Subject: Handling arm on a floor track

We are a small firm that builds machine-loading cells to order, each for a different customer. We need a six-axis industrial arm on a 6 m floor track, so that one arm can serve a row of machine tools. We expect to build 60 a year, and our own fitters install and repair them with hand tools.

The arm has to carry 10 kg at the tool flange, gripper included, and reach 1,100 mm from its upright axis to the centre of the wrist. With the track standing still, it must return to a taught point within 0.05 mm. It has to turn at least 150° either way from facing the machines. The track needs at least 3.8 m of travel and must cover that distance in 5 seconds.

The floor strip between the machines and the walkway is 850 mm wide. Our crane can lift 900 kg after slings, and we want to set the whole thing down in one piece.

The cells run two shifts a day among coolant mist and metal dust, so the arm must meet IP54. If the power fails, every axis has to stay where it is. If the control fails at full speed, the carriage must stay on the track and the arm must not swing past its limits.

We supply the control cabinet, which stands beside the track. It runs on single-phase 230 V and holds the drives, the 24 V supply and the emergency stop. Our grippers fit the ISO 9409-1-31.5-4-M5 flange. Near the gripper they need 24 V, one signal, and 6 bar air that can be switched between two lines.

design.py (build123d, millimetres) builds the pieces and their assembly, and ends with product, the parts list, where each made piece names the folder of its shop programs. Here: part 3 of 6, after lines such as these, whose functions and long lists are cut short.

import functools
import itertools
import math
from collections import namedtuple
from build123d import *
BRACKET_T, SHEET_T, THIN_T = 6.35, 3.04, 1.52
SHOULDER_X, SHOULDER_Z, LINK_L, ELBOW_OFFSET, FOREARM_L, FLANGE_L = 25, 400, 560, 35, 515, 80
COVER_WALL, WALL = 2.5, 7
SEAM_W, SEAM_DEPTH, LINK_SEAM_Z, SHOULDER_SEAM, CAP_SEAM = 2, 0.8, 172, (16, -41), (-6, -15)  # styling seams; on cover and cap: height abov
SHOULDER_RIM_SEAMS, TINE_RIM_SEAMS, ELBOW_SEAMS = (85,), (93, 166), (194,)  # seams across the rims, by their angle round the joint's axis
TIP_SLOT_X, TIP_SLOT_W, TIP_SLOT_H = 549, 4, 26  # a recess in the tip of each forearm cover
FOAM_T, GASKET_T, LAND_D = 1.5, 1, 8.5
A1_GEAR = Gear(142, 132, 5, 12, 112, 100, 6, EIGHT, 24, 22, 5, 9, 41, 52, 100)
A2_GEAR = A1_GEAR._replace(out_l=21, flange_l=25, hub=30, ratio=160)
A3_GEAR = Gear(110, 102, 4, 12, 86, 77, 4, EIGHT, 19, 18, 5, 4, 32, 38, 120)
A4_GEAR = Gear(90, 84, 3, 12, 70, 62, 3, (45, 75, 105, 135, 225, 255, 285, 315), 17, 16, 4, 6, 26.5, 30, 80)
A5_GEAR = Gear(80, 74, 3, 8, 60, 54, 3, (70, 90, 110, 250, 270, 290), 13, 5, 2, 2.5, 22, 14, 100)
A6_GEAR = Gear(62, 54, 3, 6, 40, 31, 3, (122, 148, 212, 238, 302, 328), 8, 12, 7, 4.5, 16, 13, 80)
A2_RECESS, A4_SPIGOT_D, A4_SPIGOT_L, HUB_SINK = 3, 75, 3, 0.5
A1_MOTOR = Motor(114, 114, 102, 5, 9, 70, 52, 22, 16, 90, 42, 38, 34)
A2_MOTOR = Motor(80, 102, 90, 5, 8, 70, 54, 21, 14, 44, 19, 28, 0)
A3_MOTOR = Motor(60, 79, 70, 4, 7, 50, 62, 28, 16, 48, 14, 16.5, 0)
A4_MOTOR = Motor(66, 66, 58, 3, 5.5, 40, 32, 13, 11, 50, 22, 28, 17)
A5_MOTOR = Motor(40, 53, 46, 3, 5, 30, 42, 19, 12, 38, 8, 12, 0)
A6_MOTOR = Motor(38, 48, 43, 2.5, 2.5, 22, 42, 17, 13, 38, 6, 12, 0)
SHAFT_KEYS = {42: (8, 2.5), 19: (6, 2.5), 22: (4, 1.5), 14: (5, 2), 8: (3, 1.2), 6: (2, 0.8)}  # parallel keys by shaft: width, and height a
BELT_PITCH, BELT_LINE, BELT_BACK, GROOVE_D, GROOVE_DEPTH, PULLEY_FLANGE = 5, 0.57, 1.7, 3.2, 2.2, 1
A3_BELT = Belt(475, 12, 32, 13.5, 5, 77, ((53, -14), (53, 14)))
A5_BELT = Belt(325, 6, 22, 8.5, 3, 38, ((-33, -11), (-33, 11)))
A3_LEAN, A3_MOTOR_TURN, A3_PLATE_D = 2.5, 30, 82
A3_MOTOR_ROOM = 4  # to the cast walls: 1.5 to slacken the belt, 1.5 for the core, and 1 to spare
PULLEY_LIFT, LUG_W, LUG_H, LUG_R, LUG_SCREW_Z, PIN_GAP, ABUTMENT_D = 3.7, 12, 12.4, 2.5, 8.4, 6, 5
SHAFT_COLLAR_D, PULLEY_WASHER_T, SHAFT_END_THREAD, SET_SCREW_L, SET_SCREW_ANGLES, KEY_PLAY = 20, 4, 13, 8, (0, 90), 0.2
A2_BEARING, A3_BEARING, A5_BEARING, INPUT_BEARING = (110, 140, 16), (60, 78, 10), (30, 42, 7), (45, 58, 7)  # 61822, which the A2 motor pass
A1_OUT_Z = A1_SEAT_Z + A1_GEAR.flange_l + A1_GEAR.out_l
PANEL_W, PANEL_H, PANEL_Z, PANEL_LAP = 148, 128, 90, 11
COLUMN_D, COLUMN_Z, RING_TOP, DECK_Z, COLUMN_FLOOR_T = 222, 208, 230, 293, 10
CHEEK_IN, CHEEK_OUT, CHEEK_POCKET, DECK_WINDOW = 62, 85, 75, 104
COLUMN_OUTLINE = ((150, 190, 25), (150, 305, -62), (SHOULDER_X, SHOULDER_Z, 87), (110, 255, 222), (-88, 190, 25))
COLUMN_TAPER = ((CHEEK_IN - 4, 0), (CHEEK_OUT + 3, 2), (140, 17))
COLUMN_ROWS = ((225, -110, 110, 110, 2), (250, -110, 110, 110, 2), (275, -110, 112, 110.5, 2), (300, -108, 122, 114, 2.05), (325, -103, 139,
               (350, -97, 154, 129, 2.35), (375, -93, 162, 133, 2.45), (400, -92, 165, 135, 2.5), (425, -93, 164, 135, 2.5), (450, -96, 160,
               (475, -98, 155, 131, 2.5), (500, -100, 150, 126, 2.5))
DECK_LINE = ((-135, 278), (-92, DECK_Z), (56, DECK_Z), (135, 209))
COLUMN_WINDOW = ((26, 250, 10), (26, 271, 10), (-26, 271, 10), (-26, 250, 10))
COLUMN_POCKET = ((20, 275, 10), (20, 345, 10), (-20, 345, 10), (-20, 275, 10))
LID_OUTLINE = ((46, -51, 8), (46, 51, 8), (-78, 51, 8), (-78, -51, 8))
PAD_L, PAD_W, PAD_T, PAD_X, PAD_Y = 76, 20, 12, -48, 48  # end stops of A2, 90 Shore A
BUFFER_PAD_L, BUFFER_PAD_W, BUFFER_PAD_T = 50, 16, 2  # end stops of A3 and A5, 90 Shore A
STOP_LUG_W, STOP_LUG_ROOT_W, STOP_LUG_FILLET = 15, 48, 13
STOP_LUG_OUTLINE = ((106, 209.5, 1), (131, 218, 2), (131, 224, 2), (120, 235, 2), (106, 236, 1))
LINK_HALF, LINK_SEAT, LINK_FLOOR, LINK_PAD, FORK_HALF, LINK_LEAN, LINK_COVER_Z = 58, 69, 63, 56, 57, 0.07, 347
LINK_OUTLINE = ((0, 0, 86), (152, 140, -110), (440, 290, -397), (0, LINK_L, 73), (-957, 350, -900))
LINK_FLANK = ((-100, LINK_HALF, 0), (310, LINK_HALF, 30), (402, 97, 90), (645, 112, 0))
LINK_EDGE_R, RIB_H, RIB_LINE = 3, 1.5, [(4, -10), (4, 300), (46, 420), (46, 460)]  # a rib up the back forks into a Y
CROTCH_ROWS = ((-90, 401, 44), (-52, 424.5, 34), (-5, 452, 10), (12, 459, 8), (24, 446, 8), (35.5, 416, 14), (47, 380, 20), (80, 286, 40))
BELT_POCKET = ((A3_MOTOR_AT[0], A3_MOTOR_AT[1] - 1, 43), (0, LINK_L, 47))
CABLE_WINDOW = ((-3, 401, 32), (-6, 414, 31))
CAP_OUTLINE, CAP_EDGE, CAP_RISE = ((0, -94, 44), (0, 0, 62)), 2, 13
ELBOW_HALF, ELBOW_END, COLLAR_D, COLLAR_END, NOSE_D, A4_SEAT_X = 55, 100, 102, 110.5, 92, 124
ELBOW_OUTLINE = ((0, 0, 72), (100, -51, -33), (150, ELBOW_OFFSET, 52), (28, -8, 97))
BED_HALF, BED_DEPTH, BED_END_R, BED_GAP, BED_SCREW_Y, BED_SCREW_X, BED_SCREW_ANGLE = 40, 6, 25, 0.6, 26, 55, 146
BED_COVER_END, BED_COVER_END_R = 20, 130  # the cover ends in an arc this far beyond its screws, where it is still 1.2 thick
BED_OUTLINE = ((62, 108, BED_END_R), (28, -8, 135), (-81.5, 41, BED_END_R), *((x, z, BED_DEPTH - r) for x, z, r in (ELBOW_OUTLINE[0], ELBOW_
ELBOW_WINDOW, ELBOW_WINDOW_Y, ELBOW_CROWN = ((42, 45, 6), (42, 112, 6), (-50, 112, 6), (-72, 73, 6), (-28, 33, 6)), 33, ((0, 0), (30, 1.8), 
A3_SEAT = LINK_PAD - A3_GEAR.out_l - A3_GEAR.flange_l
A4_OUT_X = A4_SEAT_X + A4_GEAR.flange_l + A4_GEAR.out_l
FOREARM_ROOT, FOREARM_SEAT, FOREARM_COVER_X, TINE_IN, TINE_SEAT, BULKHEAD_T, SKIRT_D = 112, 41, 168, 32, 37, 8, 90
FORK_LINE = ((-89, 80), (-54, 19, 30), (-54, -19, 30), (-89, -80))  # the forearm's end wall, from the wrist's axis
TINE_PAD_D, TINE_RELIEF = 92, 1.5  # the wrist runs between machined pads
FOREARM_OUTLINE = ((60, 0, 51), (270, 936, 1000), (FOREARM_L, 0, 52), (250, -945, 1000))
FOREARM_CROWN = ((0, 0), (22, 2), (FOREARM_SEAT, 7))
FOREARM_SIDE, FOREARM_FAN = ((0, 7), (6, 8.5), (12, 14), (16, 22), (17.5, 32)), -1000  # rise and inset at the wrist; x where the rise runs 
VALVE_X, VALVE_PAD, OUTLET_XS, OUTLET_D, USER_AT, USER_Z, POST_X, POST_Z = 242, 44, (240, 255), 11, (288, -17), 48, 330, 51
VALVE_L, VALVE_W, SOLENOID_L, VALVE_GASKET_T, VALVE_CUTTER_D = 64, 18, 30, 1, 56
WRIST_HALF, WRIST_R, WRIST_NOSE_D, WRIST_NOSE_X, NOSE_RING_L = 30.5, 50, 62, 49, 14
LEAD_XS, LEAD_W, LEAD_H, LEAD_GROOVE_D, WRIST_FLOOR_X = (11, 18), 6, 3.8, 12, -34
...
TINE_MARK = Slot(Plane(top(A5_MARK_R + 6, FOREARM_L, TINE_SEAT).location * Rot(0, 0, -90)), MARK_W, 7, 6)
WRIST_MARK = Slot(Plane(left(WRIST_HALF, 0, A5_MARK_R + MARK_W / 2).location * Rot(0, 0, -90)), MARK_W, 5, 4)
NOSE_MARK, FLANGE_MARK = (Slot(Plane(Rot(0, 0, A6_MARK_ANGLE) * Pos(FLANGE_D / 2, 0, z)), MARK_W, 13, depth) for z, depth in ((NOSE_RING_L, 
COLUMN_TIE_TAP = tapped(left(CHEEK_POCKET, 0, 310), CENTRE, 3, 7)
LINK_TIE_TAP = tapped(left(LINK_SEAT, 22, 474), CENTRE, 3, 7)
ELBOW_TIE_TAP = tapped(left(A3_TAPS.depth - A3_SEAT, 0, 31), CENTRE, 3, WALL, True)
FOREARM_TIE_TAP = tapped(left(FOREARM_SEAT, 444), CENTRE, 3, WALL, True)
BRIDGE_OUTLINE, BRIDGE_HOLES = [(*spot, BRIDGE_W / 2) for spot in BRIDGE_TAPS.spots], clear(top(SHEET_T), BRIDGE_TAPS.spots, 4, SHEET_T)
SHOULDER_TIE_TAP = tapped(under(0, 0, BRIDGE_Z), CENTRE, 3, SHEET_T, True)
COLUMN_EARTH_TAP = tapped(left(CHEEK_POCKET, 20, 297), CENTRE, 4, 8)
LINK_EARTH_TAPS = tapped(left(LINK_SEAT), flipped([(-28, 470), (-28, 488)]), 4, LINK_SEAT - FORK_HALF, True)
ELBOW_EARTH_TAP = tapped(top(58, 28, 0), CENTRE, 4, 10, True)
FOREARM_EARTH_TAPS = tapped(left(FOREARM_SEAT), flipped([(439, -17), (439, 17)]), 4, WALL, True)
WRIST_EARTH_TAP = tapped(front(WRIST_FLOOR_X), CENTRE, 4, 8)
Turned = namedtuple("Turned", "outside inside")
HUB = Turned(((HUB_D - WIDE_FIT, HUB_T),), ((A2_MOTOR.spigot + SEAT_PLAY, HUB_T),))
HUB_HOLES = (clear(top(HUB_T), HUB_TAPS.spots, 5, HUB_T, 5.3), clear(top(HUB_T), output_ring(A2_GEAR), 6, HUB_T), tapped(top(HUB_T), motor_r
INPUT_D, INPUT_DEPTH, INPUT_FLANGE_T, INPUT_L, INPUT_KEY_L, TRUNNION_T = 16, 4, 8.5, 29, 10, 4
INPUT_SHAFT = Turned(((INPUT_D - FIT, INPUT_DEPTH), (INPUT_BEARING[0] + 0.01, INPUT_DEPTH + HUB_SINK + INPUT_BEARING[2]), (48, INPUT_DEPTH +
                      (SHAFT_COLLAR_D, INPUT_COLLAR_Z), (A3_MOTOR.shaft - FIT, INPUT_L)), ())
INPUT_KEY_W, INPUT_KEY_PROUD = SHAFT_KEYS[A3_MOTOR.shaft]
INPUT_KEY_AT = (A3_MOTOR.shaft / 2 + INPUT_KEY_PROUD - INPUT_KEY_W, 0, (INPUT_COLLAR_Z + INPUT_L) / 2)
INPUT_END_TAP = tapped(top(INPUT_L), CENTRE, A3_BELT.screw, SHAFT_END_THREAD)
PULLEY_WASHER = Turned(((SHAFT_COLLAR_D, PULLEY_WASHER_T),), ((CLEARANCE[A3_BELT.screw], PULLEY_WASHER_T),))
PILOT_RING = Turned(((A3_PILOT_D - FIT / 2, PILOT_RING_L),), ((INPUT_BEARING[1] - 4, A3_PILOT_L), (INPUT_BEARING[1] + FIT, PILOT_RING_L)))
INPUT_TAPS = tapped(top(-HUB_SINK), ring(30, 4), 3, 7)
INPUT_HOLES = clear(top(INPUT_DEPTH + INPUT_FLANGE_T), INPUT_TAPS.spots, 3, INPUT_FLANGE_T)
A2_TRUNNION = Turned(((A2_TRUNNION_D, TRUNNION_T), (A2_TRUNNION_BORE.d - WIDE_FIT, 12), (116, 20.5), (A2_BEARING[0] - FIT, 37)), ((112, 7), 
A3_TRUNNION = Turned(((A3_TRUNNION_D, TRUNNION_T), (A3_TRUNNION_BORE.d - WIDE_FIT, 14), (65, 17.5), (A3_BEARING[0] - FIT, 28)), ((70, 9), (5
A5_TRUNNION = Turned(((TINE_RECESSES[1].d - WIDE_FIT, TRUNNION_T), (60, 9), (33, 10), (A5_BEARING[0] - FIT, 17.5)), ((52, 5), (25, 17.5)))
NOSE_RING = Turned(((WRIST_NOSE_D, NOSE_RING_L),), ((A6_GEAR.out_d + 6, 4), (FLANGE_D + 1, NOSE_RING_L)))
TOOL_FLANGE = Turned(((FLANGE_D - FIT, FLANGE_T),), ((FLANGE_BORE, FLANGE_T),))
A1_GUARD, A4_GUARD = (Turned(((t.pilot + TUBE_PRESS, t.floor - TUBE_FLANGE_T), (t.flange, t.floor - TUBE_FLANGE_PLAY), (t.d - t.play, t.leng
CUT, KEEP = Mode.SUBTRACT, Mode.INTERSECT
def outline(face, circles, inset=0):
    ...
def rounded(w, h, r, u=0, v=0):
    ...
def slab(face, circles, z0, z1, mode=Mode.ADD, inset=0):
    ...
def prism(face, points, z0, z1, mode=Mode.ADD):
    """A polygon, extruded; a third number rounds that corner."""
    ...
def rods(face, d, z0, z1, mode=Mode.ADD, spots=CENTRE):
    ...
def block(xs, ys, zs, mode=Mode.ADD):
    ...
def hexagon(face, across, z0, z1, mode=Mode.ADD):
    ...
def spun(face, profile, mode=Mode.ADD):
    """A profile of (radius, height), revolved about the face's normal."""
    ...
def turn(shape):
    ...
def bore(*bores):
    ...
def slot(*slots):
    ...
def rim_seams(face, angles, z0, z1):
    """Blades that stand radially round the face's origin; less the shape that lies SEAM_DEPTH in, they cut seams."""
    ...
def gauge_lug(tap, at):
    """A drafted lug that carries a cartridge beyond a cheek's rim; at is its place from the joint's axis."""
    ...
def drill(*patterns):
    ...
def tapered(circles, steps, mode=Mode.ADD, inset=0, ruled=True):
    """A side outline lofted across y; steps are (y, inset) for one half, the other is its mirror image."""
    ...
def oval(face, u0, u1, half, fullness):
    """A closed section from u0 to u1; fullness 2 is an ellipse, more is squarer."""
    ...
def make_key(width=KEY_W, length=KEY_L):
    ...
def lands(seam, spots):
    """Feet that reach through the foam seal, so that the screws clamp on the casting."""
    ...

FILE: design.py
PANEL_TAPS = tapped(top(SHEET_T), [(u + at[0], v + at[1]) for at, spots in ((MOTOR_SOCKET_AT, MOTOR_SOCKET_SPOTS), (DATA_SOCKET_AT, DATA_SOCKET_SPOTS)) for u, v in spots], 3, SHEET_T, True)
SERVICE_TAPS = tapped(top(SHEET_T), SERVICE_SOCKETS, 16, SHEET_T, True)
AIR_TAPS = tapped(top(SHEET_T), AIR_INLETS, 6, SHEET_T, True)
EARTH_TAP = tapped(top(SHEET_T), [EARTH_AT], 4, SHEET_T, True)


def panel_blank():
    with BuildSketch() as blank:
        RectangleRounded(PANEL_W, PANEL_H, 6)
        with Locations(MOTOR_SOCKET_AT):
            RectangleRounded(35, 58, 2, mode=CUT)
        with Locations(DATA_SOCKET_AT):
            Circle(10, mode=CUT)
        with Locations(PANEL_SPOTS):
            Circle(CLEARANCE[3] / 2, mode=CUT)
    return blank.sketch


def make_connector_plate():
    """Bedded on the box in flange sealant, as its sockets are on it"""
    with BuildPart() as plate:
        extrude(panel_blank(), SHEET_T)
        drill(PANEL_TAPS, SERVICE_TAPS, AIR_TAPS, EARTH_TAP)
    return plate.part


# ---------------------------------------------------------------- Arm: column
@functools.cache
def column_shape(inset=0):
    """The column with both its covers, above the ring."""
    with BuildPart() as shape:
        loft([oval(top(z), x0 + inset, x1 - inset, half - inset, fullness) for z, x0, x1, half, fullness in COLUMN_ROWS])
        tapered(COLUMN_OUTLINE, COLUMN_TAPER, KEEP, inset)
    return shape.part


def stop_lug():
    side = [(100, STOP_LUG_ROOT_W / 2), (108, STOP_LUG_ROOT_W / 2), (COLUMN_D / 2, STOP_LUG_W / 2, STOP_LUG_FILLET), (140, STOP_LUG_W / 2)]
    with BuildPart() as lug:
        tapered(STOP_LUG_OUTLINE, ((0, 0), (STOP_LUG_ROOT_W / 2 + 1, 0.6)))
        prism(top(0), side + [(x, -y, *r) for x, y, *r in side[::-1]], COLUMN_Z, DECK_Z, KEEP)
    return lug.part


def column_fork(half=CHEEK_IN, drop=0):
    with BuildPart() as fork:
        prism(right(0), [(x - drop * (x > 0) / 2, z - drop) for x, z in DECK_LINE] + [(135, 520), (-135, 520)], -half, half)
        add(stop_lug(), mode=CUT)
    return fork.part


@functools.cache
def column_skin(stock=0):
    with BuildPart() as skin:
        add(column_shape())
        block((-150, 150), (-CHEEK_OUT - stock, CHEEK_OUT + stock), (COLUMN_Z, 520), KEEP)
        rods(top(0), COLUMN_D, COLUMN_Z, RING_TOP)
        add(stop_lug())
        gauge_lug(A2_GAUGE_TAP, A2_GAUGE_AT)
    return skin.part


@functools.cache
def column_room():
    r, boss = COLUMN_D / 2 - WALL - 1, A1_GEAR.out_d / 2 + 5
    with BuildPart() as room:
        rods(top(0), 2 * r, A1_OUT_Z + COLUMN_FLOOR_T, DECK_Z)
        block((-150, 150), (WALL - CHEEK_OUT, CHEEK_OUT - WALL), (COLUMN_Z, DECK_Z), KEEP)
        add(column_fork(CHEEK_OUT, WALL), mode=CUT)
        slab(right(0), COLUMN_WINDOW, -CHEEK_OUT, CHEEK_OUT)
        slab(right(0), COLUMN_POCKET, -CHEEK_OUT, -CHEEK_POCKET)
        slab(top(DECK_Z), rounded(DECK_WINDOW, DECK_WINDOW, 30), -WALL - 2, 0)
        rods(top(DECK_Z), 14, -15, 0, CUT, LID_TAPS.spots)
        for taps in (*SHOULDER_TAPS, HOSE_ARM_TAPS):
            rods(taps.face, 20, -taps.depth - 5, 0, CUT, taps.spots)
        spun(Plane.XY, [(0, COLUMN_Z), (r, COLUMN_Z), (r, A1_OUT_Z - 1), (r - 3, A1_OUT_Z + 2), (boss + 3, A1_OUT_Z + 2), (boss, A1_OUT_Z - 3), (0, A1_OUT_Z - 3)])
    return room.part


def make_column():
    with BuildPart() as column:
        add(column_skin())
        add(column_fork(), mode=CUT)
        add(column_room(), mode=CUT)
        bore(COLUMN_PILOT, COLUMN_TUBE_SEAT, COLUMN_TUBE_BORE, A2_GEAR_SEAT, A2_GEAR_BORE, HUB_RELIEF, A2_TRUNNION_SEAT, A2_TRUNNION_BORE, A1_GAUGE_SEAT)
        drill(COLUMN_HOLES, A2_TAPS, A2_TRUNNION_TAPS, *SHOULDER_TAPS, HOSE_ARM_TAPS, LID_TAPS, A1_GAUGE_TAP, A2_GAUGE_TAP, COLUMN_TIE_TAP, COLUMN_EARTH_TAP)
    return column.part


COVER_GRIP, COVER_BOSS_D = 2, 14
COVER_HOLE_D, COVER_SINK_D = 5, 8.5
COVER_LIP = 5
COVER_RIM = 1.2


def cover_holes(seam, spots, depth=60):
    """Sunk screw seats, COVER_GRIP above a cover's rim."""
    return Holes(seam.offset(depth), spots, COVER_HOLE_D, depth + GASKET_T, sink=(COVER_SINK_D, depth - COVER_GRIP))


@functools.cache
def shoulder_cover(posts=()):
    seam = right(CHEEK_OUT + GASKET_T)
    with BuildPart() as room:
        add(column_shape(COVER_WALL + 0.5))
        block((-150, 150), (-150, 1 - CHEEK_OUT), (RING_TOP + 4, 520), KEEP)
        rods(seam, COVER_BOSS_D, -5, 60, CUT, SHOULDER_SPOTS)
        for u, v in HOSE_ARM_SPOTS:
            slab(seam, rounded(SPACER_D + 48, SPACER_D + 8, 11, u - 20, v), -5, 60, CUT)
    with BuildPart() as groove:
        prism(Plane(seam.location * Pos(SHOULDER_X, SHOULDER_Z + SHOULDER_SEAM[0]) * Rot(0, 0, SHOULDER_SEAM[1])), corners(190, SEAM_W), COVER_GRIP, 60)
        add(column_shape(SEAM_DEPTH), mode=CUT)
    with BuildPart() as rim_groove:
        rim_seams(Plane(seam.location * Pos(SHOULDER_X, SHOULDER_Z)), SHOULDER_RIM_SEAMS, COVER_GRIP, 52)
        tapered(COLUMN_OUTLINE, COLUMN_TAPER, CUT, SEAM_DEPTH)
    with BuildPart() as cover:
        add(column_shape())
        block((-150, 150), (-150, -CHEEK_OUT - GASKET_T - COVER_RIM), (RING_TOP + 1, 520), KEEP)
        extrude(cover.faces().filter_by(seam).sort_by(Axis.Y)[-1], COVER_RIM)
        add(room.part, mode=CUT)
        add(groove.part, mode=CUT)
        add(rim_groove.part, mode=CUT)
        lands(seam, SHOULDER_SPOTS)
        for (u, v), angle in zip(SHOULDER_SPOTS, (*SHOULDER_ANGLES, 180)):
            slot(Slot(Plane(seam.location * Pos(u, v, 60) * Rot(0, 0, angle)), COVER_SINK_D, COVER_SINK_D, 60 - COVER_LIP))
        drill(cover_holes(seam, SHOULDER_SPOTS))
        if posts:
            rods(seam, SPACER_D + 1, 0, 60, CUT, posts)
    return cover.part


def make_right_shoulder_cover():
    return shoulder_cover()


def make_left_shoulder_cover():
    with BuildPart() as cover:
        mirror(shoulder_cover(HOSE_ARM_SPOTS), Plane.XZ)
    return cover.part


def foam_gasket(cover, seam):
    """A foam seal with the shape of a cover's rim."""
    rim = cover.faces().filter_by(seam).group_by(Axis(seam.origin, seam.z_dir))[1].sort_by(SortBy.AREA)[-1]
    with BuildPart() as gasket:
        extrude(seam.to_local_coords(rim), FOAM_T, dir=(0, 0, 1))
    return gasket.part


def make_shoulder_gasket():
    return foam_gasket(shoulder_cover(HOSE_ARM_SPOTS), right(CHEEK_OUT + GASKET_T))


def make_deck_lid():
    """Bedded in flange sealant"""
    with BuildPart() as lid:
        slab(top(0), LID_OUTLINE, 0, THIN_T)
        drill(clear(top(THIN_T), LID_TAPS.spots, 4, THIN_T))
    return lid.part


def make_stop_pad():
    with BuildPart() as pad:
        slab(top(0), rounded(PAD_L, PAD_W, 3), 0, PAD_T)
    return pad.part


def make_buffer_pad():
    with BuildPart() as pad:
        slab(top(0), rounded(BUFFER_PAD_L, BUFFER_PAD_W, 3), 0, BUFFER_PAD_T)
    return pad.part


# ---------------------------------------------------------------- Arm: link arm
def link_side(inset=0, mode=Mode.ADD):
    tapered(LINK_OUTLINE, ((0, 0), (120, 120 * LINK_LEAN)), mode, inset)


def link_flanks(inset=0):
    flank = [(half - inset, z, r) for z, half, r in LINK_FLANK]
    prism(front(0), flank + [(-half, z, r) for half, z, r in flank[::-1]], -100, 100, KEEP)


def link_fork(half=FORK_HALF):
    with BuildPart() as fork:
        loft([outline(front(x), [(half - r, z + r, r), (half - 5, 660, 5), (5 - half, 660, 5), (r - half, z + r, r)]) for x, z, r in CROTCH_ROWS], ruled=True)
    return fork.part


@functools.cache
def link_shape():
    """The link arm with both its covers."""
    with BuildPart() as shape:
        link_side()
        link_flanks()
        flanks = [face for face in shape.faces() if abs(face.normal_at().Y) > 0.7]
        fillet([edge for edge in shape.edges() if sum(edge in face.edges() for face in flanks) == 1], LINK_EDGE_R)
    return shape.part


@functools.cache
def link_skin(stock=0):
    with BuildPart() as rib:
        link_side(-RIB_H)
        prism(back(0), RIB_LINE + [(-half, z) for half, z in RIB_LINE[::-1]], 20, 100, KEEP)
    with BuildPart() as skin:
        add(link_shape())
        add(rib.part)
        block((-100, 100), (-LINK_SEAT - stock, LINK_SEAT + stock), (-100, 650), KEEP)
        gauge_lug(A3_GAUGE_TAP, A3_GAUGE_AT)
        for s in (-1, 1):
            prism(front(0, s * LINK_HALF, LINK_SEAM_Z), [(-s * SEAM_DEPTH, 0), (s * SEAM_DEPTH, -SEAM_W), (s * SEAM_DEPTH, SEAM_W)], -100, 100, CUT)
    return skin.part

A3_MOTOR_FACE = Plane(A3_PLATE_FACE.location * Rot(0, 0, A3_MOTOR_TURN))
A3_MOTOR_WINDOW = rounded(A3_MOTOR.w + 2 * A3_MOTOR_ROOM, A3_MOTOR.w + 2 * A3_MOTOR_ROOM, 10)


@functools.cache
def link_room():
    half = LINK_HALF - WALL
    with BuildPart() as room:
        link_side(WALL)
        prism(right(0), [(-100, -100), (100, -100), (88, 250), (14, 452, 10), (-5, 445), (-100, 390)], -half, half, KEEP)
        for side, mouth, boss in ((right, LINK_MOUTH, HUB_BORE.depth + HUB_TAPS.depth), (left, BEARING_MOUTH, BEARING_BOSS_T)):
            rods(side(LINK_HALF), 180, -boss, 0, CUT)
            rods(side(LINK_HALF), mouth, -boss - 1, 0)
        rods(LINK_HOSE_TAP.face, 22, -LINK_HOSE_TAP.depth, 0, CUT)
        slab(A3_MOTOR_FACE, A3_MOTOR_WINDOW, -20, LINK_SEAT - LINK_FLOOR)
        slab(right(0), CABLE_WINDOW, -LINK_SEAT, 5 - half)
    return room.part


def make_link_arm():
    with BuildPart() as link:
        add(link_skin())
        add(link_fork(), mode=CUT)
        rods(right(LINK_PAD, 0, LINK_L), A3_GEAR.out_d + 2, 0, 2)
        add(link_room(), mode=CUT)
        slab(right(0), BELT_POCKET, LINK_FLOOR, LINK_SEAT, CUT)
        bore(HUB_BORE, A2_BEARING_SEAT, A3_SHAFT_BORE, A3_TRUNNION_BORE)
        drill(HUB_TAPS, A3_OUT_HOLES, A3_DOWELS, A3_TRUNNION_TAPS, A3_PLATE_TAPS, A3_PIN, *LINK_COVER_TAPS, LINK_HOSE_TAP, A3_GAUGE_TAP, LINK_TIE_TAP, LINK_EARTH_TAPS, A2_NOTCH)
    return link.part


@functools.cache
def link_cover(hose_boss=False):
    seam = right(LINK_SEAT + GASKET_T)
    with BuildPart() as room:
        link_side(COVER_WALL + 0.5)
        link_flanks(COVER_WALL)
        block((-100, 100), (-130, -LINK_SEAT), (LINK_COVER_Z + 7, 650), KEEP)
        rods(seam, COVER_BOSS_D, -5, 60, CUT, LINK_COVER_SPOTS)
        rods(CAP_FACES[0], PEG_D + 6, -PEG_L - BARB_L - 3.5, 0, CUT, CAP_PEGS)
        if hose_boss:
            block((-100, 100), (-130, -HOSE_BEAM_Y), (CLAMP_ZS[1] - HOSE_BEAM_W / 2, CLAMP_ZS[1] + HOSE_BEAM_W / 2), CUT)
    with BuildPart() as grooves:
        rim_seams(Plane(seam.location * Pos(0, LINK_L)), TINE_RIM_SEAMS, COVER_GRIP, 45)
        link_side(SEAM_DEPTH, CUT)
    with BuildPart() as cover:
        add(link_shape())
        block((-100, 100), (-130, -LINK_SEAT - GASKET_T), (LINK_COVER_Z, 650), KEEP)
        add(room.part, mode=CUT)
        add(grooves.part, mode=CUT)
        lands(seam, LINK_COVER_SPOTS)
        drill(cover_holes(seam, LINK_COVER_SPOTS))
        for u, v in CAP_PEGS:
            r = PEG_D / 2
            spun(Plane(CAP_FACES[0].location * Pos(u, v)), [(0, 1), (r, 1), (r, -PEG_L), (r + 1, -PEG_L - 1), (r + 1, -PEG_L - BARB_L - 0.5), (0, -PEG_L - BARB_L - 2)], CUT)
        if hose_boss:
            rods(right(COVER_BOSS_Y, HOSE_X, CLAMP_ZS[1]), SPACER_D + 2, -HOSE_BOSS_L, 0)
            drill(Holes(right(COVER_BOSS_Y, HOSE_X, CLAMP_ZS[1]), CENTRE, 7, HOSE_BOSS_L))
            rods(right(COVER_BOSS_Y, HOSE_X, CLAMP_ZS[1]), SPACER_D + 3, HOSE_BEAM_Y - COVER_BOSS_Y, -HOSE_BOSS_L, CUT)
    return cover.part


def make_a3_belt_cover():
    return link_cover()


def make_a3_cable_cover():
    with BuildPart() as cover:
        mirror(link_cover(True), Plane.XZ)
    return cover.part


def make_link_gasket():
    return foam_gasket(link_cover(), right(LINK_SEAT + GASKET_T))


def make_elbow_cap():
    """A domed bumper that snaps into the cover on three split pegs and hides its upper screws; a finger notch and 45 degree ramps let it be prised off."""
    def shrunk(f):
        return [(u * f, -20 + (v + 20) * f, r * f) for u, v, r in CAP_OUTLINE]
    with BuildPart() as dome:
        loft([outline(top(CAP_EDGE + CAP_RISE * (1 - f * f)), shrunk(f)) for f in (1, 0.8, 0.6, 0.4, 0.2, 0.08)])
    with BuildPart() as groove:
        prism(Plane(Pos(0, CAP_SEAM[0], CAP_EDGE) * Rot(0, 0, CAP_SEAM[1])), corners(130, SEAM_W), -SEAM_DEPTH / 2, CAP_RISE + 1)
        add(Pos(0, 0, -SEAM_DEPTH) * dome.part, mode=CUT)
    with BuildPart() as cap:
        slab(top(0), CAP_OUTLINE, 0, CAP_EDGE)
        add(dome.part)
        add(groove.part, mode=CUT)
        end = top(0, 0, CAP_OUTLINE[0][1] - CAP_OUTLINE[0][2])
        slab(end, rounded(PRY_W, 2 * PRY_SCALLOP, 3), 0, CAP_RISE, CUT)
        slab(end, rounded(PRY_W - 2, 2 * PRY_L, 3), 0, PRY_H, CUT)
        r, barb, tip = (PEG_D - PEG_PLAY) / 2, PEG_D / 2 + BARB_H, -PEG_L - BARB_L
        for u, v in CAP_PEGS:
            spun(top(0, u, v), [(0, 0), (r, 0), (r, PEG_PLAY / 2 - PEG_L), (barb, -PEG_L - BARB_H), (barb, -PEG_L - 1), (r - LEAD_IN, tip), (0, tip)])
            prism(top(0, u, v), corners(PEG_SLIT, 2 * PEG_D), tip, 0, CUT)
            for side in (-1, 1):
                prism(top(0, u, v), corners(2 * PEG_D, 4, 0, side * PEG_D / 2), tip, 0, CUT)
    return cap.part


# ---------------------------------------------------------------- Arm: elbow housing
@functools.cache
def elbow_skin(stock=0):
    axis = front(0, 0, ELBOW_OFFSET)
    with BuildPart() as groove:
        rim_seams(right(0), ELBOW_SEAMS, -59, 59)
        tapered(ELBOW_OUTLINE, ELBOW_CROWN, CUT, SEAM_DEPTH, ruled=False)
    with BuildPart() as skin:
        tapered(ELBOW_OUTLINE, ELBOW_CROWN, ruled=False)
        with BuildSketch(top(ELBOW_OFFSET)) as throat:
            with BuildLine():
                Spline((ELBOW_END, 56), (80, 63), (60, 79), (40, 104), (20, 130))
                Polyline((20, 130), (-90, 130), (-90, 0), (ELBOW_END, 0), (ELBOW_END, 56))
            make_face()
        revolve(throat.sketch, Axis(axis.origin, axis.z_dir), mode=KEEP)
        block((-100, 150), (-ELBOW_HALF - stock, ELBOW_HALF + stock), (-100, 100), KEEP)
        add(groove.part, mode=CUT)
        rods(axis, COLLAR_D, ELBOW_END, COLLAR_END)
        rods(axis, NOSE_D + 2 * stock, COLLAR_END, A4_SEAT_X)
    return skin.part


def elbow_window():
    with BuildPart() as window:
        loft([outline(right(-y), ELBOW_WINDOW, abs(y) / 30) for y in (A3_TAPS.depth - A3_SEAT, 0, ELBOW_WINDOW_Y)], ruled=True)
    return window.part


@functools.cache
def elbow_room():
    axis, ledge, throat = front(0, 0, ELBOW_OFFSET), A3_SEAT - A3_TAPS.depth, A4_SEAT_X - A4_GEAR_BORE.depth - A4_MOTOR_BORE.depth
    with BuildPart() as room:
        slab(right(0), ELBOW_OUTLINE, -41, ledge, inset=WALL + 2)
        prism(top(0), [(-100, -60), (68, -60), (68, 22), (52, 42), (-100, 42)], -100, 100, KEEP)
        spun(axis, [(0, 60), (36, 60), (45, 70), (45, 95), (37, throat), (0, throat)])
        rods(right(0), ELBOW_MOUTH, 0, ELBOW_HALF)
        rods(left(0), A3_BEARING[1] - 6, 0, ELBOW_HALF)
        add(elbow_window())
        for taps in BED_TAPS:
            rods(taps.face, 12, -12, BED_DEPTH, CUT, taps.spots)
        slab(ELBOW_EARTH_TAP.face, rounded(16, 28, 4, 0, -5), -ELBOW_EARTH_TAP.depth, 0, CUT)
        slab(HOLDER_TAP.face, rounded(42, 28, 6), -HOLDER_TAP.depth, 0, CUT)
        slab(ELBOW_TIE_TAP.face, [(0, 0, 8), (0, -24, 12)], -WALL, 0, CUT)  # a finger for the harness's tie
    return room.part


def make_elbow_housing():
    with BuildPart() as elbow:
        add(elbow_skin())
        add(elbow_room(), mode=CUT)
        bore(A3_GEAR_BORE, A3_BEARING_SEAT, A4_GEAR_BORE, A4_MOTOR_BORE)
        slot(HOLDER_SEAT)
        slab(right(0), BED_OUTLINE, -BED_HALF, BED_HALF, CUT)
        drill(A3_TAPS, A4_TAPS, *BED_TAPS, HOLDER_TAP, ELBOW_TIE_TAP, ELBOW_EARTH_TAP, A3_NOTCH, A4_NOTCH)
    return elbow.part


def make_elbow_cover():
    """Bedded in flange sealant"""
    with BuildPart() as tip:
        block((0, BED_COVER_END + 10), (-BED_HALF, BED_HALF), (-1, 2 * BED_DEPTH))
        rods(top(0, BED_COVER_END - BED_COVER_END_R), 2 * BED_COVER_END_R, -1, 2 * BED_DEPTH, CUT)
    with BuildPart() as cover:
        add(elbow_skin())
        slab(right(0), BED_OUTLINE, BED_GAP - BED_HALF, BED_HALF - BED_GAP, KEEP)
        with Locations(BED_FACES[0].location, BED_FACES[1].location * Rot(0, 0, 180)):
            add(tip.part, mode=CUT)
        drill(*(Holes(taps.face.offset(BED_DEPTH), taps.spots, CLEARANCE[3], BED_DEPTH + 1, sink=(6.5, BED_DEPTH - COVER_GRIP)) for taps in BED_TAPS))
    return cover.part


# ---------------------------------------------------------------- Arm: forearm
def forearm_bulge(wall=0):
    """The right side of the forearm, beyond the cover's seat; it grows fuller toward the wrist."""
    sections = []
    for rise, inset in FOREARM_SIDE:
        fan = math.atan2(rise * (1 - wall / FOREARM_SIDE[-1][0]), FOREARM_L - FOREARM_FAN)
        face = Plane(right(FOREARM_SEAT, FOREARM_FAN).location * Rot(0, -math.degrees(fan), 0) * Pos(-FOREARM_FAN, 0))
        sections.append(outline(face, FOREARM_OUTLINE, inset + wall * (1 - rise / FOREARM_SIDE[-1][0])))
    with BuildPart() as bulge:
        loft(sections)
    return bulge.part


def forearm_fork(stock=0):
    half = TINE_IN + TINE_RELIEF
    with BuildPart() as fork:
        prism(right(0, FOREARM_L), [(80, -80), (80, 80), *FORK_LINE], -half, half)
        for side in (right, left):
            rods(side(0, FOREARM_L), TINE_PAD_D, TINE_IN - stock, half, CUT)
        for flat in ACCESS_FLATS:
            spun(flat, [(0, 0), (ACCESS_FLAT_D / 2, 0), (ACCESS_FLAT_D / 2 + 0.5, 10), (0, 10)])
    return fork.part


def forearm_seam(half):
    """A V that follows the crown of the right half, from the middle to the cover's end."""
    sections = []
    for y in (-1, 10, 20, 30, FOREARM_SEAT - 0.5):
        z = max(spot.Z for spot, _ in half.find_intersection_points(Axis((FOREARM_COVER_X, -abs(y), 0), (0, 0, 1))))
        with BuildSketch(right(y, FOREARM_COVER_X, z), mode=Mode.PRIVATE) as vee:
            Polygon((0, -SEAM_DEPTH), (SEAM_W, SEAM_DEPTH), (-SEAM_W, SEAM_DEPTH), align=None)
        sections.append(vee.sketch)
    loft(sections, mode=CUT)


@functools.cache
def forearm_skin(stock=0):
    with BuildPart() as skin:
        loft([outline(right(y), FOREARM_OUTLINE, inset) for y, inset in FOREARM_CROWN])
        add(forearm_bulge())
        prism(top(0), [(FOREARM_COVER_X + stock, -FOREARM_SEAT - stock), (FOREARM_COVER_X + stock / 2, -70), (600, -70), (600, -FOREARM_SEAT - stock)], -80, 80, CUT)
        block((0, FOREARM_ROOT), (-70, 70), (-80, 80), CUT)
        forearm_seam(skin.part)
        mirror(about=Plane.XZ)
    return skin.part


A5_MOTOR_WINDOW = rounded(A5_MOTOR.w + 7, A5_MOTOR.w + 3, 6)


@functools.cache
def forearm_room():
    with BuildPart() as room:
        tapered(FOREARM_OUTLINE, ((0, 0), (FOREARM_SEAT - WALL, 4.5)), inset=6, ruled=False)
        prism(right(0), [(A4_OUT_X + BULKHEAD_T, -80), (418, -80), (453, -17), (453, 17), (418, 80), (A4_OUT_X + BULKHEAD_T, 80)], -60, 60, KEEP)
        block((VALVE_X - 36, VALVE_X + 36), (-16, 16), (VALVE_PAD - 2, 60), CUT)
        block((USER_AT[0] - USER_RECESS.d / 2, POST_X + 20), (-60, 60), (USER_Z - USER_TAP.depth, 60), CUT)
        for taps in FOREARM_COVER_TAPS:
            rods(taps.face, 16, -15, 0, CUT, taps.spots)
        slab(right(0), RIGHT_WINDOW, 20, FOREARM_SEAT)
        slab(right(0), LEFT_WINDOW, -FOREARM_SEAT, -20)
        slab(A5_PLATE_FACE, A5_MOTOR_WINDOW, -20, 0)
        rods(front(0), SKIRT_D, FOREARM_ROOT, A4_OUT_X - FOREARM_PILOT.depth)
    return room.part


def make_forearm():
    with BuildPart() as forearm:
        add(forearm_skin())
        add(forearm_fork(), mode=CUT)
        add(forearm_room(), mode=CUT)
        block((POST_X - POST_PLATE_L / 2 - 1, POST_X + POST_PLATE_L / 2 + 1), (-50, 50), (POST_Z, 60), CUT)
        bore(FOREARM_SKIRT, FOREARM_PILOT, FOREARM_TUBE_SEAT, FOREARM_TUBE_BORE, *TINE_RECESSES, *TINE_BORES, USER_RECESS, A4_GAUGE_SEAT)
        slot(VALVE_SEAT, TINE_MARK)
        drill(FOREARM_HOLES, A4_DOWEL, *TINE_TAPS, A5_PLATE_TAPS, A5_PIN, *FOREARM_COVER_TAPS, VALVE_HOLES, OUTLET_HOLES, USER_TAP, POST_TAP, POST_PLATE_TAPS, A4_GAUGE_TAP, FOREARM_TIE_TAP, FOREARM_EARTH_TAPS, ACCESS_TAPS)
    return forearm.part


@functools.cache
def make_a5_belt_cover():
    seam = right(FOREARM_SEAT + GASKET_T)
    with BuildPart() as room:
        add(forearm_bulge(COVER_WALL))
        block((FOREARM_COVER_X + 4, 600), (-70, 0), (-80, 80), KEEP)
        rods(seam, COVER_BOSS_D, -5, 60, CUT, FOREARM_COVER_SPOTS)
    with BuildPart() as recess:
        slab(seam, rounded(TIP_SLOT_W, TIP_SLOT_H, 1.5, TIP_SLOT_X), COVER_GRIP, 30)
        add(Pos(0, SEAM_DEPTH, 0) * forearm_bulge(), mode=CUT)
    with BuildPart() as cover:
        add(forearm_bulge())
        block((FOREARM_COVER_X + 0.5, 600), (-70, -FOREARM_SEAT - GASKET_T), (-80, 80), KEEP)
        add(room.part, mode=CUT)
        add(recess.part, mode=CUT)
        lands(seam, FOREARM_COVER_SPOTS)
        drill(cover_holes(seam, FOREARM_COVER_SPOTS))
    return cover.part


def make_a5_cable_cover():
    with BuildPart() as cover:
        mirror(make_a5_belt_cover(), Plane.XZ)
    return cover.part


def make_forearm_gasket():
    return foam_gasket(make_a5_belt_cover(), right(FOREARM_SEAT + GASKET_T))


def make_valve_gasket():
    with BuildPart() as gasket:
        slab(top(0), rounded(VALVE_L, VALVE_W, 1), 0, VALVE_GASKET_T)
        rods(top(0), CLEARANCE[4], 0, VALVE_GASKET_T, CUT, VALVE_HOLES.spots)
        rods(top(0, -VALVE_X), OUTLET_D, 0, VALVE_GASKET_T, CUT, OUTLET_HOLES.spots)
    return gasket.part


# ---------------------------------------------------------------- Arm: wrist
@functools.cache
def wrist_skin(stock=0):
    with BuildPart() as skin:
        with BuildSketch() as drum:
            with BuildLine():
                ThreePointArc((6 - WRIST_R, -34), (-WRIST_R, 0), (6 - WRIST_R, 34))
                Polyline((6 - WRIST_R, 34), (0, 34), (0, -34), (6 - WRIST_R, -34))
            make_face()
        revolve(drum.sketch, Axis.Y)
        rods(front(0), WRIST_NOSE_D, 0, WRIST_NOSE_X)
        block((-60, 60), (-WRIST_HALF - stock, WRIST_HALF + stock), (-60, 60), KEEP)
        block((WRIST_NOSE_X, 60), (-60, 60), (-60, 60), CUT)
    return skin.part


def wrist_room():
    with BuildPart() as room:
        rods(front(0), A6_MOTOR.w + 3, WRIST_FLOOR_X, WRIST_NOSE_X)
        rods(LEAD_GROOVE, LEAD_GROOVE_D, WRIST_FLOOR_X, WRIST_NOSE_X)
        rods(right(0), A5_BEARING[1] - 5, -WRIST_HALF, WRIST_HALF)
    return room.part


def make_wrist_body():
    with BuildPart() as wrist:
        add(wrist_skin())
        add(wrist_room(), mode=CUT)
        bore(WRIST_PILOT, A5_BEARING_SEAT, A6_PILOT)
        slot(WRIST_MARK)
        drill(WRIST_HOLES, A6_TAPS, WRIST_EARTH_TAP)
    return wrist.part


def turned_piece(shape, *holes, slots=()):
    with BuildPart() as piece:
        turn(shape)
        slot(*slots)
        drill(*holes)
    return piece.part


def make_nose_ring():
    return turned_piece(NOSE_RING, NOSE_RING_HOLES, slots=[NOSE_MARK])


def make_tool_flange():
    return turned_piece(TOOL_FLANGE, FLANGE_HOLES, FLANGE_TAPS, FLANGE_PIN, slots=[FLANGE_MARK])


# ---------------------------------------------------------------- Joints: made pieces
def make_a2_hub():
    return turned_piece(HUB, *HUB_HOLES)


def trunnion_holes(taps):
    return clear(under(0), taps.spots, taps.tap, TRUNNION_T)


def make_a2_trunnion():
    return turned_piece(A2_TRUNNION, trunnion_holes(A2_TRUNNION_TAPS))


def make_a3_trunnion():
    return turned_piece(A3_TRUNNION, trunnion_holes(A3_TRUNNION_TAPS))


def make_a5_trunnion():
    return turned_piece(A5_TRUNNION, trunnion_holes(TINE_TAPS[1]))


def tube(d, wall, length):
    with BuildPart() as piece:
        with BuildSketch():
            Circle(d / 2)
            Circle(d / 2 - wall, mode=CUT)
        extrude(amount=length)
    return piece.part


def make_a1_guard_tube():
    return turned_piece(A1_GUARD)


def make_a4_guard_tube():
    return turned_piece(A4_GUARD)


def make_tie_bridge():
    with BuildPart() as bridge:
        slab(top(0), BRIDGE_OUTLINE, 0, SHEET_T)
        drill(BRIDGE_HOLES, SHOULDER_TIE_TAP)
    return bridge.part


def make_a3_input_shaft():
    with BuildPart() as shaft:
        turn(INPUT_SHAFT)
        add(Pos(*INPUT_KEY_AT) * make_key(INPUT_KEY_W, INPUT_KEY_L), mode=CUT)
        drill(INPUT_HOLES, INPUT_END_TAP)
    return shaft.part


def make_a3_pilot_ring():
    return turned_piece(PILOT_RING)


def make_pulley_washer():
    return turned_piece(PULLEY_WASHER)


def pulley_d(belt):
    return belt.teeth * BELT_PITCH / math.pi - 2 * BELT_LINE


def pulley_blank(belt, motor):
    return Turned(((pulley_d(belt) + 4, PULLEY_FLANGE), (pulley_d(belt), belt.pulley_w)), ((motor.shaft, belt.pulley_w),))


def key_top(motor):
    return motor.shaft / 2 + SHAFT_KEYS[motor.shaft][1]


def keyway(motor, z0, z1):
    half = SHAFT_KEYS[motor.shaft][0] / 2
    block((0, key_top(motor) + KEY_PLAY), (-half, half), (z0, z1), CUT)


SET_SCREW_FACES = [Plane(Rot(0, 0, angle) * front(0, 0, (A5_BELT.pulley_w + PULLEY_FLANGE) / 2).location) for angle in SET_SCREW_ANGLES]
SET_SCREW_TAPS = [tapped(face.offset(pulley_d(A5_BELT) / 2), CENTRE, A5_BELT.screw, (pulley_d(A5_BELT) - A5_MOTOR.shaft) / 2 + 0.6, True) for face in SET_SCREW_FACES]


def pulley(belt, motor, *taps):
    with BuildPart() as wheel:
        turn(pulley_blank(belt, motor))
        with BuildSketch(top(PULLEY_FLANGE)):
            with PolarLocations(pulley_d(belt) / 2 - GROOVE_DEPTH + GROOVE_D, belt.teeth):
                SlotOverall(2 * GROOVE_D, GROOVE_D)
        extrude(amount=belt.pulley_w, mode=CUT)
        keyway(motor, 0, belt.pulley_w)
        drill(*taps)
    return wheel.part


def make_a3_pulley():
    return pulley(A3_BELT, A3_MOTOR)


def make_a5_pulley():
    return pulley(A5_BELT, A5_MOTOR, *SET_SCREW_TAPS)

def motor_plate_flat(belt, motor, turned, lug_end):
    """The plate that carries a belt drive's motor; its tongue reaches to lug_end."""
    with BuildSketch() as flat:
        RectangleRounded(motor.w + 1, motor.w + 1, motor.m + 2, rotation=turned)
        if motor is A3_MOTOR:  # it lies on the casting all round the motor, in heat-conducting paste
            Circle(A3_PLATE_D / 2)
        with Locations((belt.slots[0][0] / 2, 0)):
            RectangleRounded(abs(belt.slots[0][0]) + 16, 2 * belt.slots[1][1] + 13, 4)
        Rectangle(lug_end, LUG_W, align=(Align.MIN, Align.CENTER))
        Circle(motor.spigot / 2 + 0.1, mode=CUT)
        with Locations(belt.slots):
            SlotCenterToCenter(3, CLEARANCE[4], mode=CUT)
    return flat.sketch


def motor_plate_holes(motor, turned):
    """Tapped where the plate is as thick as the screw; else the screws get nuts."""
    spots = polar(motor.pcd, range(45 + turned, 400, 90))
    return tapped(top(SHEET_T), spots, motor.m, SHEET_T, True) if motor.m < SHEET_T else clear(top(SHEET_T), spots, motor.m, SHEET_T)


def lug_tap(belt):
    return tapped(front(belt.lug + SHEET_T, 0, LUG_SCREW_Z), CENTRE, 4, SHEET_T, True)


def motor_plate(belt, motor, turned):
    root, face = belt.lug - LUG_R - 1, belt.lug + SHEET_T
    with BuildPart() as plate:
        extrude(motor_plate_flat(belt, motor, turned, root), SHEET_T)
        prism(right(0), [(root, 0), (face, 0, LUG_R + SHEET_T), (face, LUG_H), (belt.lug, LUG_H), (belt.lug, SHEET_T, LUG_R), (root, SHEET_T)], -LUG_W / 2, LUG_W / 2)
        drill(motor_plate_holes(motor, turned), lug_tap(belt))
    return plate.part


def make_a3_motor_plate():
    return motor_plate(A3_BELT, A3_MOTOR, A3_MOTOR_TURN)


def make_a5_motor_plate():
    return motor_plate(A5_BELT, A5_MOTOR, 0)


def board(height):
    with BuildPart() as card:
        slab(top(0), rounded(BOARD_W, height, BOARD_R), 0, BOARD_T)
        rods(top(0), BOARD_HOLE, 0, BOARD_T, CUT, BOARD_SPOTS[height])
    return card.part


def make_feedback_board():
    return board(FEEDBACK_H)


def make_interface_board():
    return board(INTERFACE_H)


# ---------------------------------------------------------------- Joints: bought parts
def flexspline(gear, motor):
    """The flexible cup with its brim, which is the unit's flange and the crossed-roller bearing's outer ring."""
    rear, r, hub = -gear.out_l - gear.flange_l, (gear.d - FIT) / 2, gear.hub / 2 + 0.03
    with BuildPart() as cup:
        spun(Plane.XY, [(hub, rear), (r - LEAD_IN, rear), (r, rear + LEAD_IN), (r, -gear.out_l), (gear.out_d / 2 + 0.03, -gear.out_l), (gear.out_d / 2 + 0.03, rear + gear.back),
                        (gear.cup_r, rear + gear.back), (gear.cup_r, -gear.front - 0.5), (gear.cup_r - 0.8, -gear.front - 0.5), (gear.cup_r - 0.8, rear + gear.back), (hub, rear + gear.back)])
        drill(clear(top(-gear.out_l), flange_ring(gear), gear.m, gear.flange_l))
        if gear in MOTOR_BEHIND:
            bore(Bore(under(rear), motor.spigot, 2, 0))
            drill(motor_taps(gear, motor))
        if gear is A4_GEAR:
            inner, outer = motor.d / 2 + 0.5, (A4_SPIGOT_D - FIT) / 2
            spun(under(rear), [(inner, 0), (outer, 0), (outer, A4_SPIGOT_L - LEAD_IN), (outer - LEAD_IN, A4_SPIGOT_L), (inner, A4_SPIGOT_L)])
    return cup.part


MOTOR_BEHIND = (A1_GEAR, A4_GEAR, A6_GEAR)


def motor_taps(gear, motor):
    return tapped(under(-gear.out_l - gear.flange_l), motor_ring(motor), motor.m, gear.back - 0.4, True)


def output_taps(gear):
    return tapped(top(0), output_ring(gear), gear.out_m, 2 * gear.out_m + 0.6, True)


def circular_spline(gear, motor):
    """The rigid toothed ring, which is the crossed-roller bearing's inner ring and the output face."""
    rear, r, hub = gear.back + 0.05 - gear.out_l - gear.flange_l, (gear.out_d - FIT) / 2, gear.hub / 2 + 0.03
    with BuildPart() as spline:
        spun(Plane.XY, [(hub, 0), (r - LEAD_IN, 0), (r, -LEAD_IN), (r, rear), (gear.cup_r + 0.2, rear), (gear.cup_r + 0.2, -gear.front), (hub, -gear.front)])
        drill(output_taps(gear))
        if gear is A2_GEAR:
            spun(Plane.XY, [(hub, 0), ((motor.spigot - FIT) / 2, 0), ((motor.spigot - FIT) / 2, 5), (hub, 5)])
        if gear is A6_GEAR:
            spun(Plane.XY, [(hub, 0), ((FLANGE_BORE - 2 * FIT) / 2, 0), ((FLANGE_BORE - 2 * FIT) / 2, 3), (hub, 3)])
        if gear is A4_GEAR:
            drill(A4_GEAR_DOWEL)
        if gear is A3_GEAR:
            bore(Bore(top(0), A3_PILOT_D, A3_PILOT_L + 0.2))
            drill(Holes(top(0), A3_DOWELS.spots, A3_DOWELS.d, 7))
    return spline.part


def fitted_key(motor, z0, z1):
    """Motors and gears come with their keys fitted."""
    r = SHAFT_KEYS[motor.shaft][0] / 2
    slab(front(0), [(0, z0 + r, r), (0, z1 - r, r)], 0, key_top(motor))


def wave_generator(gear, motor):
    rear, hub, cam = -gear.out_l - gear.flange_l, gear.hub / 2, -gear.front - 0.1
    with BuildPart() as generator:
        rods(top(0), 2 * hub, rear + (2.5 if gear in MOTOR_BEHIND else 0), -HUB_SINK)
        rods(top(0), 2 * gear.cup_r - 1.7, cam - min(0.36 * gear.cup_r, 14), cam)
        if gear is A5_GEAR:
            rods(top(0), motor.shaft - FIT, -30, rear)
            fitted_key(motor, -29.5, -21.5)
        elif gear is A3_GEAR:
            bore(Bore(INPUT_TAPS.face, INPUT_D, INPUT_DEPTH + 1))
            drill(INPUT_TAPS)
        else:
            floor = rear if gear in MOTOR_BEHIND else -20
            rods(top(0), motor.shaft + HUB_PLAY, floor, 0, CUT)
            keyway(motor, floor, 0)
    return generator.part


def lip_seal(gear):
    r = (gear.out_d - FIT) / 2
    with BuildPart() as seal:
        spun(top(-gear.out_l), [(r + 2, 0), (r + 3, 0), (r + 3, 3.5), (r, 3.5), (r, 2), (r + 2, 2.5)])
    return seal.part


def motor_frame(motor, z0, z1):
    """A length of the motor's frame, fluted at the corners for its screws."""
    with BuildSketch(top(z0)) as frame:
        Circle((motor.w if motor is A6_MOTOR else motor.d) / 2)
        if motor.pcd > motor.w > motor.encoder_d:
            Rectangle(motor.w, motor.w, mode=KEEP)
        with Locations(motor_ring(motor)):
            Circle(motor.m + (0 if motor is A6_MOTOR else 1.5), mode=CUT)
    extrude(frame.sketch, z1 - z0)


def stator(motor):
    journal, gap = motor.shaft / 2 + 0.03, max(0.27 * motor.w, motor.shaft / 2 + 6)
    with BuildPart() as case:
        with BuildSketch():
            Circle((motor.d - FIT) / 2)
            if motor.pcd > motor.w > motor.encoder_d:
                Rectangle(motor.w, motor.w, mode=KEEP)
        extrude(amount=-motor.flange)
        motor_frame(motor, -motor.stator, -motor.flange)
        rods(top(0), motor.spigot - FIT, 0, 1.8)
        if motor is A6_MOTOR:
            slab(top(-WRIST_NOSE_X, motor.w / 2), rounded(2 * LEAD_H, LEAD_W, 2), *LEAD_XS)
        spun(Plane.XY, [(0, 2), (journal, 2), (journal, -5), (gap, -5), (gap, 4 - motor.stator), (journal, 4 - motor.stator), (journal, -motor.stator), (0, -motor.stator)], CUT)
        drill(clear(top(0), motor_ring(motor), motor.m, motor.flange))
    return case.part


def motor_length(motor):
    return motor.stator + motor.brake + motor.encoder


ROTOR_END_TAP = INPUT_END_TAP._replace(face=top(A3_MOTOR.shaft_l))


def rotor(motor):
    rear, magnets = -motor.stator - motor.brake - 4, max(0.27 * motor.w, motor.shaft / 2 + 6) - 0.5
    belted = motor in (A3_MOTOR, A5_MOTOR)
    with BuildPart() as shaft:
        rods(top(0), motor.shaft - FIT * belted, rear, motor.shaft_l)
        rods(top(0), 2 * magnets, 4.1 - motor.stator, -5.1)
        fitted_key(motor, PULLEY_LIFT + 0.3 if belted else 3, motor.shaft_l - LEAD_IN)
        if motor.bore:
            rods(top(0), motor.bore, rear, motor.shaft_l, CUT)
        if motor is A3_MOTOR:
            rods(top(0), SHAFT_COLLAR_D, 2.2, PULLEY_LIFT)
            drill(ROTOR_END_TAP)
    return shaft.part


def brake(motor):
    with BuildPart() as case:
        motor_frame(motor, -motor.stator - motor.brake, -motor.stator)
        rods(top(-motor.stator), motor.shaft + 1, -motor.brake, 0, CUT)
    return case.part


# Where the power and the signal socket lie on each encoder's back
SOCKETS = {A1_MOTOR: ((-33, -10), (-33, 10)), A2_MOTOR: ((-13, -6), (13, -6)), A3_MOTOR: ((1, -15), (-10, -12)), A4_MOTOR: ((17, 0), (8, 17)), A5_MOTOR: ((-7, -9), (-8, 0)), A6_MOTOR: ()}


def encoder(motor):
    rear = top(-motor_length(motor))
    with BuildPart() as cap:
        rods(rear, motor.encoder_d, 0, motor.encoder)
        chamfer(cap.edges().sort_by(Axis.Z)[0], 1)
        rods(rear, motor.shaft + 1, motor.encoder - 5, motor.encoder, CUT)
        if motor.bore:
            rods(rear, motor.bore, 0, motor.encoder, CUT)
        for (u, v), (w, h, depth) in zip(SOCKETS[motor], ((10.4, 7.4, 6.2), (8, 4.6, 3.2))):
            prism(rear, corners(w, h, u, v), 0, depth, CUT)
    return cap.part


def guard_bush(guard, motor):
    r, t, length = guard.d / 2, guard.bush_flange_t, guard.bush_l
    with BuildPart() as bush:
        spun(Plane.XY, [(r, 0), (guard.bush_flange / 2, 0), (guard.bush_flange / 2, t), (motor.bore / 2, t), (motor.bore / 2, length), (r + LEAD_IN, length), (r, length - LEAD_IN)])
    return bush.part


def toothed_belt(belt):
    """Drawn without its teeth, which lie in the pulleys' grooves"""
    pulleys = [(0, 0, pulley_d(belt) / 2), ((belt.length - belt.teeth * BELT_PITCH) / 2, 0, pulley_d(belt) / 2)]
    with BuildPart() as band:
        slab(top(0), pulleys, -belt.width / 2, belt.width / 2, inset=-BELT_BACK)
        slab(top(0), pulleys, -belt.width / 2, belt.width / 2, CUT)
    return band.part


def bearing_ring(size, outer):
    """The row of balls is drawn as a ridge on the inner ring"""
    d, wide, width = size
    middle, balls = (d + share * (wide - d) + 0.06 * outer for share in (0.35, 0.65))
    race = ((middle, 0.3 * width - 0.03 * outer), (balls, 0.7 * width + 0.03 * outer), (middle, width))
    with BuildPart() as part:
        turn(Turned(((wide, width),), ((d, width),)))
        with BuildPart(mode=CUT if outer else KEEP):
            for (across, end), (_, start) in zip(race, ((0, 0), *race)):
                rods(top(0), across, start, end)
    return part.part


# ---------------------------------------------------------------- Sockets, valves and the dress pack
def make_motor_socket():
    """The robot is the load: it has the pins, sunk in the housing, and the cable from the cabinet has the sleeves."""
    with BuildPart() as socket:
        slab(top(0), rounded(43, 78, 5), 0, 4)
        slab(top(0), rounded(34, 57, 4), -12, 18)
        slab(top(0), rounded(31, 54, 2.5), 6, 18, CUT)
        slab(top(0), rounded(27, 44, 2), 6, 8)
        rods(top(0), 1.6, 8, 16, spots=MOTOR_CONTACTS)
        drill(clear(top(4), MOTOR_SOCKET_SPOTS, 3, 4))
    return socket.part


def make_data_socket():
    with BuildPart() as socket:
        slab(top(0), rounded(26, 26, 3), 0, 3)
        spun(Plane.XY, [(0, -10), (9.5, -10), (9.5, 16), (7.5, 16), (7.5, 6), (0, 6)])
        rods(top(0), 1, 6, 13, spots=DATA_CONTACTS)
        rods(top(0), 3, 6, 15)
        drill(clear(top(3), DATA_SOCKET_SPOTS, 3, 3))
    return socket.part


@functools.cache
def round_socket():
    """M12 panel socket with an M16 x 1.5 mounting thread."""
    with BuildPart() as socket:
        hexagon(top(0), 19, 0, 4)
        spun(Plane.XY, [(0, -8), (8, -8), (8, 4), (7, 4), (7, 12), (5, 12), (5, 4), (0, 4)])
    return socket.part


def air_fitting(thread, length, sunk=False):
    """One that is sunk in a hole has a round body, and a 3 mm hexagon socket that a key reaches through its mouth."""
    with BuildPart() as fitting:
        spun(Plane.XY, [(0, -thread), (3, -thread), (3, 0), (4.4, 0), (4.4, length - 3), (3, length - 3), (3, length - 1.5), (4.4, length - 1.5), (4.4, length), (0, length)])
        if sunk:
            hexagon(top(0), 3, -2, 2, CUT)
        else:
            hexagon(top(0), 9, 0, 5)
        spun(Plane.XY, [(0, -thread), (1.3, -thread), (1.3, 2), (2, 2), (2, length), (0, length)], CUT)
    return fitting.part


def make_breather():
    """Lets the valve's exhaust out of the arm, and keeps dust and spray out."""
    with BuildPart() as breather:
        hexagon(top(0), 9, 0, 4)
        spun(Plane.XY, [(1.5, -7), (3, -7), (3, 0), (4, 0), (4, 4), (3, 11), (0, 11), (0, 9), (1.5, 9)])
    return breather.part


VALVE_TAPS = tapped(top(0), VALVE_HOLES.spots, 4, 8, True)
VALVE_PORTS = tapped(top(0), [(x - VALVE_X, 0) for x in OUTLET_XS], 6, 7, True)
